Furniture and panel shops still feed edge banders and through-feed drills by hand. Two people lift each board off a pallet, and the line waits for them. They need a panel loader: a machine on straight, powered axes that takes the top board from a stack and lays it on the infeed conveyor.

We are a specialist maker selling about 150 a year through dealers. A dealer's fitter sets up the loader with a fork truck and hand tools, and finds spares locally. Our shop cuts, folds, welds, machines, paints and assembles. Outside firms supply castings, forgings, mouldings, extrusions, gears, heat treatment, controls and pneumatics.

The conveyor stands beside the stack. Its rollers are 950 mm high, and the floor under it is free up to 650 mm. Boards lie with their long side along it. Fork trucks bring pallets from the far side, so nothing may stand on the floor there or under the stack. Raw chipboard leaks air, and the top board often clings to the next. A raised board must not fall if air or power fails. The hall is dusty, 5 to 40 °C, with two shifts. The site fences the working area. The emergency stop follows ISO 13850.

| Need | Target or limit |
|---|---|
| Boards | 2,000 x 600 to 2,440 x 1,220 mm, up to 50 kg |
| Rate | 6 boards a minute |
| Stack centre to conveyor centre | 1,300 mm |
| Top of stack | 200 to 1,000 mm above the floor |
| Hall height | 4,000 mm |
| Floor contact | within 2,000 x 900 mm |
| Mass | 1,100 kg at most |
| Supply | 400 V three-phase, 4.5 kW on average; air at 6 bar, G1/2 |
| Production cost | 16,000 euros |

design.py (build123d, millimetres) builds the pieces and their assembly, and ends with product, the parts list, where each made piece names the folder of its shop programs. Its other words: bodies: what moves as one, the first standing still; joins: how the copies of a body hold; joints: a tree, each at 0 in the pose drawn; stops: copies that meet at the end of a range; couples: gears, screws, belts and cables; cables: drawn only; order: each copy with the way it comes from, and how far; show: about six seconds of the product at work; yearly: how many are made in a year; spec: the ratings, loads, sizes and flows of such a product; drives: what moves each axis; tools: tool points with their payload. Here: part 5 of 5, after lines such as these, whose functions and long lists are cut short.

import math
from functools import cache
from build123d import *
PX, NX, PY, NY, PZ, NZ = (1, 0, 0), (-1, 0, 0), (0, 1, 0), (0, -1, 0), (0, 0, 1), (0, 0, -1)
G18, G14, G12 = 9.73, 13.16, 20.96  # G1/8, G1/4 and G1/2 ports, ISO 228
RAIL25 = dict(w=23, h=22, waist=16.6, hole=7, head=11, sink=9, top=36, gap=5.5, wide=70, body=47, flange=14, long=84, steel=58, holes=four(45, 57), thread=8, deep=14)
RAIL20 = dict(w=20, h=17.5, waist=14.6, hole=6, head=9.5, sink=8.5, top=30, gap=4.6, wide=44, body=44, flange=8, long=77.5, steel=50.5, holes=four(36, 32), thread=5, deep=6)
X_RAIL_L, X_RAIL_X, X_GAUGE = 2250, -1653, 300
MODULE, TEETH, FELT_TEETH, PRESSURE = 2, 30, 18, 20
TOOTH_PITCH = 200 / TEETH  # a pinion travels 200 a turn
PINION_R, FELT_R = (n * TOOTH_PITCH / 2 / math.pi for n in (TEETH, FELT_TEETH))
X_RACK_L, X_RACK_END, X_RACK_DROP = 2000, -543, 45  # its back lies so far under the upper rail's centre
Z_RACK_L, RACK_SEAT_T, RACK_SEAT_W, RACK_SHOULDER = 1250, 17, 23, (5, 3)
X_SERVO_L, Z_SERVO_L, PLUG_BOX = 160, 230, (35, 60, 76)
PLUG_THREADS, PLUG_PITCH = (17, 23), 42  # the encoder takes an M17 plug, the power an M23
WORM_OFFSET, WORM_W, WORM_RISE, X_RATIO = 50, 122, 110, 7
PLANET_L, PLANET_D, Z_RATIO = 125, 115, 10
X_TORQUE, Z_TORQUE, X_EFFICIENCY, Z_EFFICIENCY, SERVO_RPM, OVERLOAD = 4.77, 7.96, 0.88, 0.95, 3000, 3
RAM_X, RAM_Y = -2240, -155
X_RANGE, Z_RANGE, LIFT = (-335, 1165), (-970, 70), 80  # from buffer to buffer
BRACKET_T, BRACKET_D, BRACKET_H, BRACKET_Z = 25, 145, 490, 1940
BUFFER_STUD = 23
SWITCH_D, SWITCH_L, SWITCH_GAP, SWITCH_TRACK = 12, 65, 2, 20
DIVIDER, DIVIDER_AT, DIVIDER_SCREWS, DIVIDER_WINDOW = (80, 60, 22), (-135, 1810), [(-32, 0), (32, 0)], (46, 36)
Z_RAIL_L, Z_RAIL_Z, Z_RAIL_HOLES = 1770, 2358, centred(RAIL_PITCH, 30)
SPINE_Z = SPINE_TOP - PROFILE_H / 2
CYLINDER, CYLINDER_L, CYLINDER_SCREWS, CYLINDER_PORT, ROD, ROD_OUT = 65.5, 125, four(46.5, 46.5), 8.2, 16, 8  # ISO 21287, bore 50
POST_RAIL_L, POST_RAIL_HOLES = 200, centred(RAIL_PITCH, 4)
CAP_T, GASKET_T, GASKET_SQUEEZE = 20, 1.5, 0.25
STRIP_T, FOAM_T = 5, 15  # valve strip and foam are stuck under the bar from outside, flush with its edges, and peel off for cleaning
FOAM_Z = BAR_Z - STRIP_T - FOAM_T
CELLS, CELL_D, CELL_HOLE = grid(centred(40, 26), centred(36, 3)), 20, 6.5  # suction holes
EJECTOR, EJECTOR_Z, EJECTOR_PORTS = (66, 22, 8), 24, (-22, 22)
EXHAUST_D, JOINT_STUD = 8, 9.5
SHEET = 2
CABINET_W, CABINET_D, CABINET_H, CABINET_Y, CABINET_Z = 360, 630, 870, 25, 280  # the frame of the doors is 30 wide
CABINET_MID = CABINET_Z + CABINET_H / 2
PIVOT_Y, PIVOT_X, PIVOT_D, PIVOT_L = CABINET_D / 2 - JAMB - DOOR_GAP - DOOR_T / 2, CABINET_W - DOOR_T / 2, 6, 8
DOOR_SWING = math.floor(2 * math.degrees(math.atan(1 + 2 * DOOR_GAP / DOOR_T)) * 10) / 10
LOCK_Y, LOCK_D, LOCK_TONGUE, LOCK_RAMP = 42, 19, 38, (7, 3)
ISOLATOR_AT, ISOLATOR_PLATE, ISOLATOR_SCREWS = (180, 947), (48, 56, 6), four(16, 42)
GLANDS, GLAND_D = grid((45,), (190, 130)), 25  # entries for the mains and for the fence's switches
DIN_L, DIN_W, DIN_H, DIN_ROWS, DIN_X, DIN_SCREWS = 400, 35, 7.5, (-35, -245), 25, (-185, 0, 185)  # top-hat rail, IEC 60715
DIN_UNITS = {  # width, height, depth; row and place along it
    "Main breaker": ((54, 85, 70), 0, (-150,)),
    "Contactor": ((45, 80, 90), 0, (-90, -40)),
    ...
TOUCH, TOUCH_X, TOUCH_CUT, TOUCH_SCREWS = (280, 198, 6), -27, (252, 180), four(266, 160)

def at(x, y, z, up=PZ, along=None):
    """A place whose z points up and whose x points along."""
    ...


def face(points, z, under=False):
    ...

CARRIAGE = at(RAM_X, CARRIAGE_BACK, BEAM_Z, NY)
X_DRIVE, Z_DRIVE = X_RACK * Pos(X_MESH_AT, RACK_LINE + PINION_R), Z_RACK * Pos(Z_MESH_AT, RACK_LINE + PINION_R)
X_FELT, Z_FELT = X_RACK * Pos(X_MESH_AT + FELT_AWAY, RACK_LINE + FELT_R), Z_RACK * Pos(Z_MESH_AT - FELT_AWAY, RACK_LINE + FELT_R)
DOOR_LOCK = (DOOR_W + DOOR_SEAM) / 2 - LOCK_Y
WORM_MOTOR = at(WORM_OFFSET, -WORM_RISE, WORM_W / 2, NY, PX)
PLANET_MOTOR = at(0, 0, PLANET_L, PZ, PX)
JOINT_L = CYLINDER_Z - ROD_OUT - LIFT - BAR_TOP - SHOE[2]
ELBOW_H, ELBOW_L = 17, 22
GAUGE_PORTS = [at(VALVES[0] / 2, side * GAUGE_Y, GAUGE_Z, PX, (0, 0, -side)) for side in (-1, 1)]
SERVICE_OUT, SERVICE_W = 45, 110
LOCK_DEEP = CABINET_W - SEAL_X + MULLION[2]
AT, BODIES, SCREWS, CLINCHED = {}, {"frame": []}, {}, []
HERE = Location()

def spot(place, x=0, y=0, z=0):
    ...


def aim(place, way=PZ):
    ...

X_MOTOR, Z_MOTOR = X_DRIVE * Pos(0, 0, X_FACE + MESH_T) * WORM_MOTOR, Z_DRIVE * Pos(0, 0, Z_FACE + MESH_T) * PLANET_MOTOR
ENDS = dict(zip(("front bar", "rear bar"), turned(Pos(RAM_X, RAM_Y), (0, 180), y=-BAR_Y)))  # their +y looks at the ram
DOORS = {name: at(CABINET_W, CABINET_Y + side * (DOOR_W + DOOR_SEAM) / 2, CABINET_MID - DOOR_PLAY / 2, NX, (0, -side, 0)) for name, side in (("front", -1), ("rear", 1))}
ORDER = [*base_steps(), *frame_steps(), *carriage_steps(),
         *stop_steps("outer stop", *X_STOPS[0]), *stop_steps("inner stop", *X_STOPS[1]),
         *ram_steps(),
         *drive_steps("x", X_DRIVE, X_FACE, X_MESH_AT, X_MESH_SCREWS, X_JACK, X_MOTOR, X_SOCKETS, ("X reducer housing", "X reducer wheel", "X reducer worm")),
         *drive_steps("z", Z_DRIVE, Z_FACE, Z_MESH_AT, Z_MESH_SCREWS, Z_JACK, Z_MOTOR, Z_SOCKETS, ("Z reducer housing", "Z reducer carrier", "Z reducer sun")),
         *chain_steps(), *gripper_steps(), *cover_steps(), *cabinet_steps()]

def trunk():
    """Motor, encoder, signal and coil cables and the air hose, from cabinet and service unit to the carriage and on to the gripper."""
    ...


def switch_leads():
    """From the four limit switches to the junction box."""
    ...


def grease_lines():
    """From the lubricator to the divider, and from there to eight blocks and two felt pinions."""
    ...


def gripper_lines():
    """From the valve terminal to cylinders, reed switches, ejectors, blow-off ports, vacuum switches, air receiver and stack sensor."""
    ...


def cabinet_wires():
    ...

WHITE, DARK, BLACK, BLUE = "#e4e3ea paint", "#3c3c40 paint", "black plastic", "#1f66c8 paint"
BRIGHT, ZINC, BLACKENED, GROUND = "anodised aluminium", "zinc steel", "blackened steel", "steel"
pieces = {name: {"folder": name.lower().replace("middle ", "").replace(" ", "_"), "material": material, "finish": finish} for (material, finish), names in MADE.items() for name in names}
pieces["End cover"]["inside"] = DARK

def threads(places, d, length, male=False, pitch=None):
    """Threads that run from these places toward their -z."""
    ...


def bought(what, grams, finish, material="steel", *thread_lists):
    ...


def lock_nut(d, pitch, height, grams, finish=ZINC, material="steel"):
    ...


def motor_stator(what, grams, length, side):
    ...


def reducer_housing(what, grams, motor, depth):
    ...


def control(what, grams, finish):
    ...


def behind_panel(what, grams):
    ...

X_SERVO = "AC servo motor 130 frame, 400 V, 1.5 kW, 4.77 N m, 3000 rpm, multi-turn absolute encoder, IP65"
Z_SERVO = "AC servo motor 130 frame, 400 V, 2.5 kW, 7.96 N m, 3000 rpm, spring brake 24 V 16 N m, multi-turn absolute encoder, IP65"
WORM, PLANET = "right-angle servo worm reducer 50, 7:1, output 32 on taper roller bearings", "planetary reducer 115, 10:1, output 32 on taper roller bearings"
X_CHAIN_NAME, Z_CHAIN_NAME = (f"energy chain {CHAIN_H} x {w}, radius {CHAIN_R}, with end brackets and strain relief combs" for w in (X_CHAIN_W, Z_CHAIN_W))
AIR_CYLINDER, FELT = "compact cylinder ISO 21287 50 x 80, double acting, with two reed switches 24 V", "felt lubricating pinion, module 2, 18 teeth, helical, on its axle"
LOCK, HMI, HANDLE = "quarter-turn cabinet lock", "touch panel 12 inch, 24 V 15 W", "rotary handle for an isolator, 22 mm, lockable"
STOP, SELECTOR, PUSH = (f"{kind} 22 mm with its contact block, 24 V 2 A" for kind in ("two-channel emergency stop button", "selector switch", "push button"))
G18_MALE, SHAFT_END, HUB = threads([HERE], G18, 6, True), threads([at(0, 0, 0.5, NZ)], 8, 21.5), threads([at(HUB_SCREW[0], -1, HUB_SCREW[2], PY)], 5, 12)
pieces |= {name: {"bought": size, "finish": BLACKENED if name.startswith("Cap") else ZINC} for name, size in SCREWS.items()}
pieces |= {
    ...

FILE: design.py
    **{f"{name} grommet": bought(f"rubber grommet for an opening {size}", grams, "black rubber", "rubber EPDM") for name, size, grams in (
        ("Beam", "130 x 50", 12), ("Mast", "56 x 80", 6), ("Ram", "44 x 80", 6), ("Hose", "of 36", 4), ("Yoke", "of 11", 1),
        ("Bridge", "50 x 20", 4), ("Sole", "60 x 36", 5), ("Riser", "70 x 26", 8))},
    "Cabinet grommet": bought("membrane cable entry for an opening 120 x 50, nine cables, IP54", 32, "black rubber", "rubber EPDM"),
    "Door seal": bought("self-adhesive closed-cell EPDM foam tape 14 x 10, 3.4 m", 60, "black rubber", "foam"),
    "Lock nut M12": lock_nut(12, 1, 4, 4), "Lock nut M19": lock_nut(LOCK_D, 1, 3, 5), "Gland nut": lock_nut(GLAND_D, 1.5, 5, 3, BLACK, "PA6"),
    # Guides and gearing
    "X rail": bought(f"profile rail 25, {X_RAIL_L} long, hardened and ground", 7220, GROUND),
    "Z rail": bought(f"profile rail 25, {Z_RAIL_L} long, hardened and ground", 5680, GROUND),
    "Post rail": bought(f"profile rail 20, {POST_RAIL_L} long, hardened and ground", 440, GROUND),
    "Block 25": bought("ball carriage for profile rail 25, flanged, with wipers, 26.5 kN", 590, GROUND, "steel", threads(face(RAIL25["holes"], RAIL25["top"]), 8, RAIL25["deep"])),
    "Block 20": bought("ball carriage for profile rail 20, with wipers, lubricated for life, 17.8 kN, 200 N m", 300, GROUND, "steel", threads(face(RAIL20["holes"], RAIL20["top"]), 5, RAIL20["deep"])),
    "X rack": bought(f"helical rack, module 2, 24 x 24 x {X_RACK_L}, hardened and ground", 8100, GROUND),
    "Z rack": bought(f"helical rack, module 2, 24 x 24 x {Z_RACK_L}, hardened and ground", 5100, GROUND),
    "Pinion": bought("helical pinion, module 2, 30 teeth, bore 32 with keyway, case-hardened and ground", 440, GROUND),
    "Felt axle": bought(FELT, 55, ZINC, "steel", threads([HERE], 8, 14, True)), "Felt pinion": bought(FELT, 8, "#c9c2ae plastic", "felt"),
    "X reducer housing": reducer_housing(WORM, 5600, WORM_MOTOR, 18), "X reducer wheel": bought(WORM, 2400, GROUND, "steel", SHAFT_END), "X reducer worm": bought(WORM, 950, GROUND, "steel", HUB),
    "Z reducer housing": reducer_housing(PLANET, 4900, PLANET_MOTOR, 20), "Z reducer carrier": bought(PLANET, 2100, GROUND, "steel", SHAFT_END), "Z reducer sun": bought(PLANET, 450, GROUND, "steel", HUB),
    "X motor stator": motor_stator(X_SERVO, 5300, X_SERVO_L, -1), "X motor rotor": bought(X_SERVO, 2200, GROUND),
    "Z motor stator": motor_stator(Z_SERVO, 8500, Z_SERVO_L, 1), "Z motor rotor": bought(Z_SERVO, 3400, GROUND),
    "Encoder plug": bought("circular signal plug M17, 12 pins, keyed, for cable 7", 55, BLACK, "zinc", threads([Pos(0, 0, 10)], PLUG_THREADS[0], 10, pitch=1)),
    "Motor plug": bought("circular power plug M23, keyed, 630 V 28 A, for cable 9 to 11", 90, BLACK, "zinc", threads([Pos(0, 0, 10)], PLUG_THREADS[1], 10, pitch=1)),
    "X buffer": bought("conical rubber buffer 45 x 42, M8", 80, "black rubber", "rubber", threads([HERE], 8, BUFFER_STUD, True)),
    "Z buffer": bought("rubber buffer 40 x 40 between two steel plates, M8", 100, "black rubber", "rubber", threads([HERE], 8, BUFFER_STUD, True)),
    "X chain fixed part": bought(X_CHAIN_NAME, 260, BLACK, "PA6-GF30"), "X chain moving part": bought(X_CHAIN_NAME, 1050, BLACK, "PA6-GF30"),
    "Z chain fixed part": bought(Z_CHAIN_NAME, 900, BLACK, "PA6-GF30"), "Z chain moving part": bought(Z_CHAIN_NAME, 90, BLACK, "PA6-GF30"),
    "Lubricator": bought("battery grease lubricator, 250 ml, 70 bar", 750, BLACK, "PA6"),
    "Grease divider": bought("progressive grease divider, 10 outlets", 700, DARK, "steel", threads(face(DIVIDER_SCREWS, 0, True), 5, 10)),
    # Air
    "Service unit": bought("air service unit G1/2: shut-off valve, filter, regulator, gauge and pressure switch 24 V", 950, "#b9bcc2 paint", "aluminium",
                           threads([at(-SERVICE_W / 2, 0, SERVICE_OUT, NX)], G12, 14)),
    "Valve terminal": bought("valve terminal 24 V 12 W with a non-return inlet and eight inputs: two 5/3 lift valves, vented at rest, with pilot check valves, throttles and "
                             "2 bar regulators for lowering, and two 2/2 valves, all on a coil supply of their own; two bistable 3/2 valves", 1800, "#b9bcc2 paint", "aluminium",
                             threads(GAUGE_PORTS, G18, 8)),
    "Air receiver": bought("air receiver 2 l, 16 bar, on feet, with a push-in port for tube 8", 1500, "stainless steel", "stainless steel"),
    "Cylinder body": bought(AIR_CYLINDER, 760, BRIGHT, "aluminium", threads(face(CYLINDER_SCREWS, 0, True), 8, 16),
                            threads([at(0, CYLINDER / 2, z, PY) for z in (CYLINDER_PORT, CYLINDER_L - CYLINDER_PORT)], G18, 7.5)),
    "Cylinder rod": bought(AIR_CYLINDER, 260, "chrome", "steel", threads([at(0, 0, -ROD_OUT - LIFT, NZ)], 10, 16)),
    "Floating joint": bought("floating joint M10, male at both ends", 420, BLACKENED, "steel", threads([HERE], 10, JOINT_STUD, True), threads([Pos(0, 0, JOINT_L + 14)], 10, 14, True)),
    "Push-in fitting": bought("push-in fitting G1/8 for tube 8", 11, "nickel", "brass", G18_MALE),
    "Push-in elbow": bought("push-in elbow G1/8 for tube 8", 14, "#1f66c8 plastic", "PBT-GF30", G18_MALE),
    "Silencer": bought("flush free-flow silencer G1/4", 2, BLACK, "PA6", threads([HERE], G14, 14, True)),
    "Ejector": bought("twin multi-stage vacuum ejector with non-return flaps, 6 bar, 200 Nl/min", 130, BLACK, "PA6"),
    "Check valve strip": bought("self-adhesive ball check valve strip for an area gripper, 130 wide, 78 valves, with dust screen", 700, BLACK, "PC"),
    "Vacuum switch": bought("vacuum switch G1/8, 24 V", 25, "#b9bcc2 plastic", "PBT-GF30", G18_MALE),
    # Electrics
    "Proximity switch": bought("inductive switch M12x1, 24 V, 4 mm", 30, "nickel", "brass", threads([Pos(0, 0, SWITCH_L)], SWITCH_D, SWITCH_L, True, 1)),
    "Stack sensor": bought("laser distance sensor 24 V", 70, BLACK, "ABS"),
    "Junction box": bought("sensor junction box 24 V, six sockets, IP67", 260, DARK, "PA6"),
    "Top-hat rail": bought(f"top-hat rail IEC 60715 35 x 7.5, {DIN_L} long", 135, ZINC),
    **{name: bought(what, grams, "#c9cacc plastic", "PA6 V0") for name, what, grams in (
        ("Main breaker", "circuit breaker 3-pole 400 V C16", 360), ("Control breaker", "circuit breaker 2-pole 400 V C4", 240),
        ("Contactor", "contactor 3-pole 400 V 25 A, coil 24 V, mirror contact", 520), ("Safety relay", "two-channel safety relay 24 V with delayed outputs", 350),
        ("Brake relay", "relay 24 V 6 A", 70), ("PLC", "PLC 24 V with motion bus, 24 inputs, 16 outputs", 480),
        ("Power supply", "power supply 400 V to 24 V 10 A 240 W", 1000), ("Terminals", "terminal row 4 mm2 with earth terminals and three fuse terminals 4 A, 800 V 32 A", 240))},
    "Servo drive": bought("servo drive 400 V 3 kW, 9 A rated, 27 A peak, safe torque off, dynamic brake, slow-down and limit inputs", 2900, BLACK, "aluminium"),
    "Braking resistor": bought("braking resistor 60 ohm 400 W, IP65, under a touch guard, with thermal cut-out", 1900, BRIGHT, "aluminium"),
    "Mains filter": bought("three-phase mains filter 400 V 16 A", 900, ZINC),
    "Filter fan": bought("filter fan 150, 24 V 8 W, 60 m3/h, IP54", 520, "#c9cacc plastic", "ABS"), "Outlet filter": bought("outlet filter 150, IP54", 150, "#c9cacc plastic", "ABS"),
    "Cable gland": bought("cable gland M25x1.5 for cable 9 to 16", 22, BLACK, "PA6", threads([HERE], GLAND_D, 10, True, 1.5)),
    "Cable clip": bought("self-adhesive stand-off cable clip for a lead of 5", 5, "white plastic", "PA6"),
    "Blanking plug": bought("snap-in blanking plug 50", 7, "#e4e3ea plastic", "PA6"),
    "Isolator handle": bought(HANDLE, 45, "#e4e3ea plastic", "PA6"), "Isolator knob": bought(HANDLE, 8, BLACK, "PA6"),
    "Isolator": bought("switch disconnector 3-pole 400 V 25 A", 190, BLACK, "PA6", threads(face(ISOLATOR_SCREWS, -SHEET), 4, 10)),
    "Stop button": control(STOP, 35, "#c0281e plastic"), "Stop contacts": behind_panel(STOP, 30),
    "Selector": control(SELECTOR, 25, BLACK), "Selector contacts": behind_panel(SELECTOR, 30),
    "Push button": control(PUSH, 20, "white plastic"), "Button contacts": behind_panel(PUSH, 30),
    "Touch panel": bought(HMI, 1500, "#26262a plastic", "ABS", threads(face(TOUCH_SCREWS, 0, True), 4, 4.6)), "Touch glass": bought(HMI, 110, "#0d1160 plastic", "glass"),
    "Lock housing": bought(LOCK, 40, "#c9cacc paint", "zinc", threads([Pos(0, 0, LOCK_DEEP - 0.2)], LOCK_D, LOCK_DEEP - 0.2, True, 1)),
    "Lock spindle": bought(LOCK, 25, "#c9cacc paint", "zinc", threads([Pos(0, 0, LOCK_DEEP + 3.8)], 5, 11.8)), "Lock wing": bought(LOCK, 12, DARK, "PA6"),
    "Lock tongue": bought("ramped tongue for a quarter-turn lock, 38", 24, ZINC),
}


def every(name):
    return [f"{name}-{k + 1}" for k in range(len(AT[name]))]


def joined(how, these, those):
    return [[a, b, how] for a in these for b in those]


def paired(how, these, those):
    """Each of these to its share of those."""
    share = len(those) // len(these)
    return [[a, b, how] for k, a in enumerate(these) for b in those[k * share:(k + 1) * share]]


WALLS = ["Outer wall-1", "Inner wall-1", "Beam top-1", "Beam bottom-1", "Beam end-1", *every("Beam rib"), *every("Column rib")]
JOINS = [
    *joined("weld", every("Base side"), [*every("Base end"), "Base cross-1"]), *paired("weld", every("Base side"), every("Foot")), *paired("weld", every("Foot"), every("Levelling block")),
    *paired("weld", every("Base side"), every("Levelling block")), *paired("weld", every("Base end"), [f"Levelling block-{k}" for k in (2, 3, 4, 1)]),
    *paired("weld", ["Base cross-1", "Base end-1"], every("Seat pad")),
    *joined("weld", ["Frame front-1"], [*WALLS, "Foot plate-1", "Upper pad-1", "Lower pad-1"]),
    *joined("weld", ["Frame back-1"], [*WALLS[:5], "Foot plate-1"]),
    *joined("weld", ["Foot plate-1"], WALLS[:2]), *joined("weld", ["Beam top-1", "Beam bottom-1"], ["Outer wall-1", "Beam end-1"]),
    *joined("weld", ["Beam bottom-1"], every("Beam rib")), *joined("weld", WALLS[:2], every("Column rib")),
    *joined("weld", ["Cable duct-1"], every("Beam rib")[1:]), *paired("weld", every("Stop angle"), every("Stop gusset")), ["Mast foot-1", "Chain mast-1", "weld"],
    *joined("weld", ["Ram sole-1"], [*every("Foot wall"), *every("Foot cheek"), *every("Foot rib")]),
    *joined("weld", every("Foot wall"), every("Foot cheek")), *paired("weld", every("Foot wall"), every("Foot rib")),
    *joined("weld", ["Cabinet shell-1"], ["Cabinet floor-1", "Cabinet roof-1", "Roof plate-1"]), ["Cabinet roof-1", "Roof plate-1", "weld"],
    *joined("weld", ["Door frame-1"], ["Cabinet shell-1", "Cabinet floor-1", "Cabinet roof-1"]), *paired("weld", every("Door"), every("Door rib")),
    *joined("weld", ["Screen housing-1"], ["Screen back-1", "Screen riser-1"]),
    # The dowels are m6 in H7 holes: they are tapped in; their oversize isn't drawn
    *paired("press", every("Seat pad"), every("Dowel 12x30")), *joined("press", ["Carriage plate-1"], every("Dowel 8x30")),
    *CLINCHED, *paired("press", every("Door"), every("Earth stud")[1:]),
    *joined("press", ["Cabinet shell-1"], [*every("Standoff"), "Earth stud-1"]), ["Blanking plug-1", "Cabinet shell-1", "snap"],
    *[[copy, f"Top-hat rail-{line + 1}", "snap"] for name, (_, line, _) in DIN_UNITS.items() for copy in every(name)],
    *paired("glue", every("Vacuum bar"), every("Check valve strip")), *paired("glue", every("Check valve strip"), every("Foam")), *joined("glue", ["Door seal-1"], ["Door frame-1", "Mullion-1"]),
    *joined("glue", ["Cabinet floor-1"], every("Cable clip")), ["Touch glass-1", "Touch panel-1", "glue"], ["X reducer worm-1", "X motor rotor-1", "clamp"], ["Z reducer sun-1", "Z motor rotor-1", "clamp"],
]


def hinge(name, on_body, place, **more):
    return {"name": name, "type": "hinge", "on": on_body, "moves": name, "at": spot(place), "axis": aim(place), **more}


def slide(name, on_body, moves, place, axis, span):
    return {"name": name, "type": "slide", "on": on_body, "moves": moves, "at": spot(place), "axis": list(axis), "range": list(span)}


JOINTS = [slide("x", "frame", "carriage", CARRIAGE, PX, X_RANGE), slide("z", "carriage", "ram", Pos(RAM_X, RAM_Y, BRACKET_Z), PZ, Z_RANGE),
          *[slide(body.replace("bar", "lift"), "ram", body, end * Pos(0, 0, SPINE_Z), PZ, (0, LIFT)) for body, end in ENDS.items()],
          *[hinge(f"{axis} {part}", "carriage", place) for axis, places in (("x", (X_DRIVE, X_MOTOR, X_FELT)), ("z", (Z_DRIVE, Z_MOTOR, Z_FELT))) for part, place in zip(("pinion", "rotor", "felt"), places)]]
STOPS = [{"joint": "x", "at": X_RANGE[k], "between": ["Carriage plate-1", f"X buffer-{k + 1}"]} for k in (0, 1)]
STOPS += [{"joint": "z", "at": Z_RANGE[k], "between": [f"Ram stop-{k + 1}", f"Z buffer-{k + 1}"]} for k in (0, 1)]
for k, ((name, door), side) in enumerate(zip(DOORS.items(), (-1, 1)), 1):
    JOINTS += [hinge(f"{name} door", "frame", at(PIVOT_X, CABINET_Y + side * PIVOT_Y, CABINET_MID, (0, 0, side)), range=[0, DOOR_SWING], after={f"{name} lock": 90}, holds_by="hand"),
               hinge(f"{name} lock", f"{name} door", door * Pos(DOOR_LOCK, 0), range=[0, 90], holds_by=[f"Lock housing-{k}", f"Lock spindle-{k}"])]
    STOPS += [{"joint": f"{name} door", "at": 0, "between": [f"Door-{k}", "Door seal-1"]}, {"joint": f"{name} door", "at": DOOR_SWING, "between": [f"Door-{k}", "Cabinet shell-1"]}]
    STOPS += [{"joint": f"{name} lift", "at": z, "between": [f"Cylinder rod-{k}", f"Cylinder body-{k}"]} for z in (0, LIFT)]
COUPLES = []
for k, (axis, ratio, gears) in enumerate((("x", X_RATIO, ["X reducer worm-1", "X reducer wheel-1"]), ("z", Z_RATIO, ["Z reducer sun-1", "Z reducer carrier-1"])), 1):
    COUPLES += [{"follows": f"{axis} pinion", "drive": axis, "ratio": 360 / (TEETH * TOOTH_PITCH), "between": [f"Pinion-{k}", f"{axis.upper()} rack-1"]},
                {"follows": f"{axis} felt", "drive": axis, "ratio": 360 / (FELT_TEETH * TOOTH_PITCH), "between": [f"Felt pinion-{k}", f"{axis.upper()} rack-1"]},
                {"follows": f"{axis} rotor", "drive": f"{axis} pinion", "ratio": ratio, "between": gears, "unit": True}]


def servo(axis, torque, ratio, efficiency, **more):
    force = round(1000 * torque * ratio * efficiency / PINION_R, -1)
    return {"joint": axis, "by": [f"{axis.upper()} motor stator-1", f"{axis.upper()} motor rotor-1"], "rated": force, "peak": OVERLOAD * force,
            "speed": round(SERVO_RPM / 60 / ratio * TEETH * TOOTH_PITCH), **more}


PAYLOAD, AIR_BAR = 50, 6
CYLINDER_PULL = round(AIR_BAR / 10 * math.pi / 4 * (50 ** 2 - ROD ** 2))

product = {
    "name": "Single-column cantilever panel loader",
    "yearly": 150,
    "pieces": pieces,
    "bodies": BODIES,
    "joins": JOINS,
    "joints": JOINTS,
    "stops": STOPS,
    "couples": COUPLES,
    "drives": [servo("x", X_TORQUE, X_RATIO, X_EFFICIENCY), servo("z", Z_TORQUE, Z_RATIO, Z_EFFICIENCY, brake=True),
               *[{"joint": f"{name} lift", "by": [f"Cylinder body-{k}", f"Cylinder rod-{k}"], "rated": CYLINDER_PULL, "peak": CYLINDER_PULL, "speed": 200} for k, name in enumerate(("front", "rear"), 1)]],
    # Both bars carry one board of 50 kg
    "tools": [{"on": f"Foam-{k}", "at": spot(end, z=FOAM_Z), "payload_kg": PAYLOAD / 2} for k, end in enumerate(ENDS.values(), 1)],
    # Supply rails
    #   400 V three-phase, 16 A: gland, terminals, isolator, main breaker, filter and two contactors in series to both drives.
    #     X motor 1.5 kW, 4.5 A, 14 A peak: left drive, power cable 4 x 1.5 and encoder cable through the X chain.
    #     Z motor 2.5 kW, 7.5 A, 23 A peak: right drive, power cable 4 x 1.5 + 2 x 1 and encoder cable through the X chain.
    #     A common DC link leads to the braking resistor behind the column. Without mains or torque each drive shorts its motor, which brakes it.
    #     Earth: a lead of its own from the terminals to cabinet, frame and each door; the carriage through the motor cables.
    #   24 V, 10 A: power supply behind the control breaker; safety relay, PLC and fan each behind a 4 A fuse terminal.
    #     Z brake, 1 A: fed by the safety relay through the brake relay, which the Z drive switches, and the pair in the Z power cable.
    #     Drive logic 2 A, PLC 0.5 A, touch panel 0.7 A, fan 0.4 A, selector and two buttons on PLC inputs.
    #     Stop button, the resistor's cut-out, and the site's fence door and light curtain: both channels into the safety relay. It stops the drives,
    #       then takes their torque off and drops both contactors and the brake. It cuts the coil cable at once: the lifts stop and vent their upper
    #       chambers, their check valves hold the bars, and the blow-off stays shut. The vacuum valves are bistable and stay on.
    #     Coils of the two lift and two blow-off valves, 0.3 A: safety relay, coil cable through both chains, valve terminal.
    #     Four limit switches: junction box, signal cable through the X chain, PLC inputs and on to the drives. Pressure switch: its own lead to the PLC.
    #     Two vacuum valves, four reed switches, two vacuum switches and the stack sensor, 0.5 A: valve terminal, signal cable through the Z chain to the junction box.
    #   Air, 6 bar: G1/2 inlet, service unit, hose 12 through both chains to the valve terminal and its receiver; tubes 8 from the 5/3 valves to the cylinders,
    #     from the 3/2 valves to the ejectors, and from the 2/2 valves into the bars' chambers, to blow the board off.
    #     If the air fails, the pressure switch has the board set down, which takes 1.5 s. The receiver drives the ejectors for 0.7 s; then their flaps shut,
    #       and the 4 l in each bar hold raw chipboard, which leaks about 50 Nl/min, for 2 s more.
    "cables": [*trunk(), *switch_leads(), *grease_lines(), *gripper_lines(), *cabinet_wires()],
    "order": ORDER,
    "show": [{"move": {"z": -700}, "seconds": 1.1}, {"move": {"front lift": LIFT}, "seconds": 0.5}, {"move": {"rear lift": LIFT}, "seconds": 0.5}, {"move": {"z": -150}, "seconds": 0.9},
             {"move": {"x": 1000}, "seconds": 1.1}, {"move": {"z": -400, "front lift": 0, "rear lift": 0}, "seconds": 0.6}, {"move": {"z": 0}, "seconds": 0.6}, {"move": {"x": 0}, "seconds": 1.1}],
    # It stands by itself; at work four M16 anchors hold its feet against an emergency stop, and a fence keeps people out of its travel. Both belong to the site
    "spec": {"grams": 960000, "volts": 400, "watts": 4500, "mates": [["Service unit-1", "G1/2"]],
             "flows": [{"of": "air", "bar": AIR_BAR, "in": spot(elbow, 3 - ELBOW_L, 0, ELBOW_H), "out": spot(cap, EJECTOR_PORTS[0], EJECTOR_Z, CAP_T / 2), "bore": 2.5}
                       for elbow, cap in zip(AT["Push-in elbow"][::2], AT["Supply cap"])]
             + [{"of": "air", "bar": 0.5, "in": spot(foam, *CELLS[-2], FOAM_T / 2), "out": spot(cap, EJECTOR_PORTS[1], EJECTOR_Z, CAP_T / 2), "bore": 2.5}
                for foam, cap in zip(AT["Foam"], AT["Supply cap"])]},
}
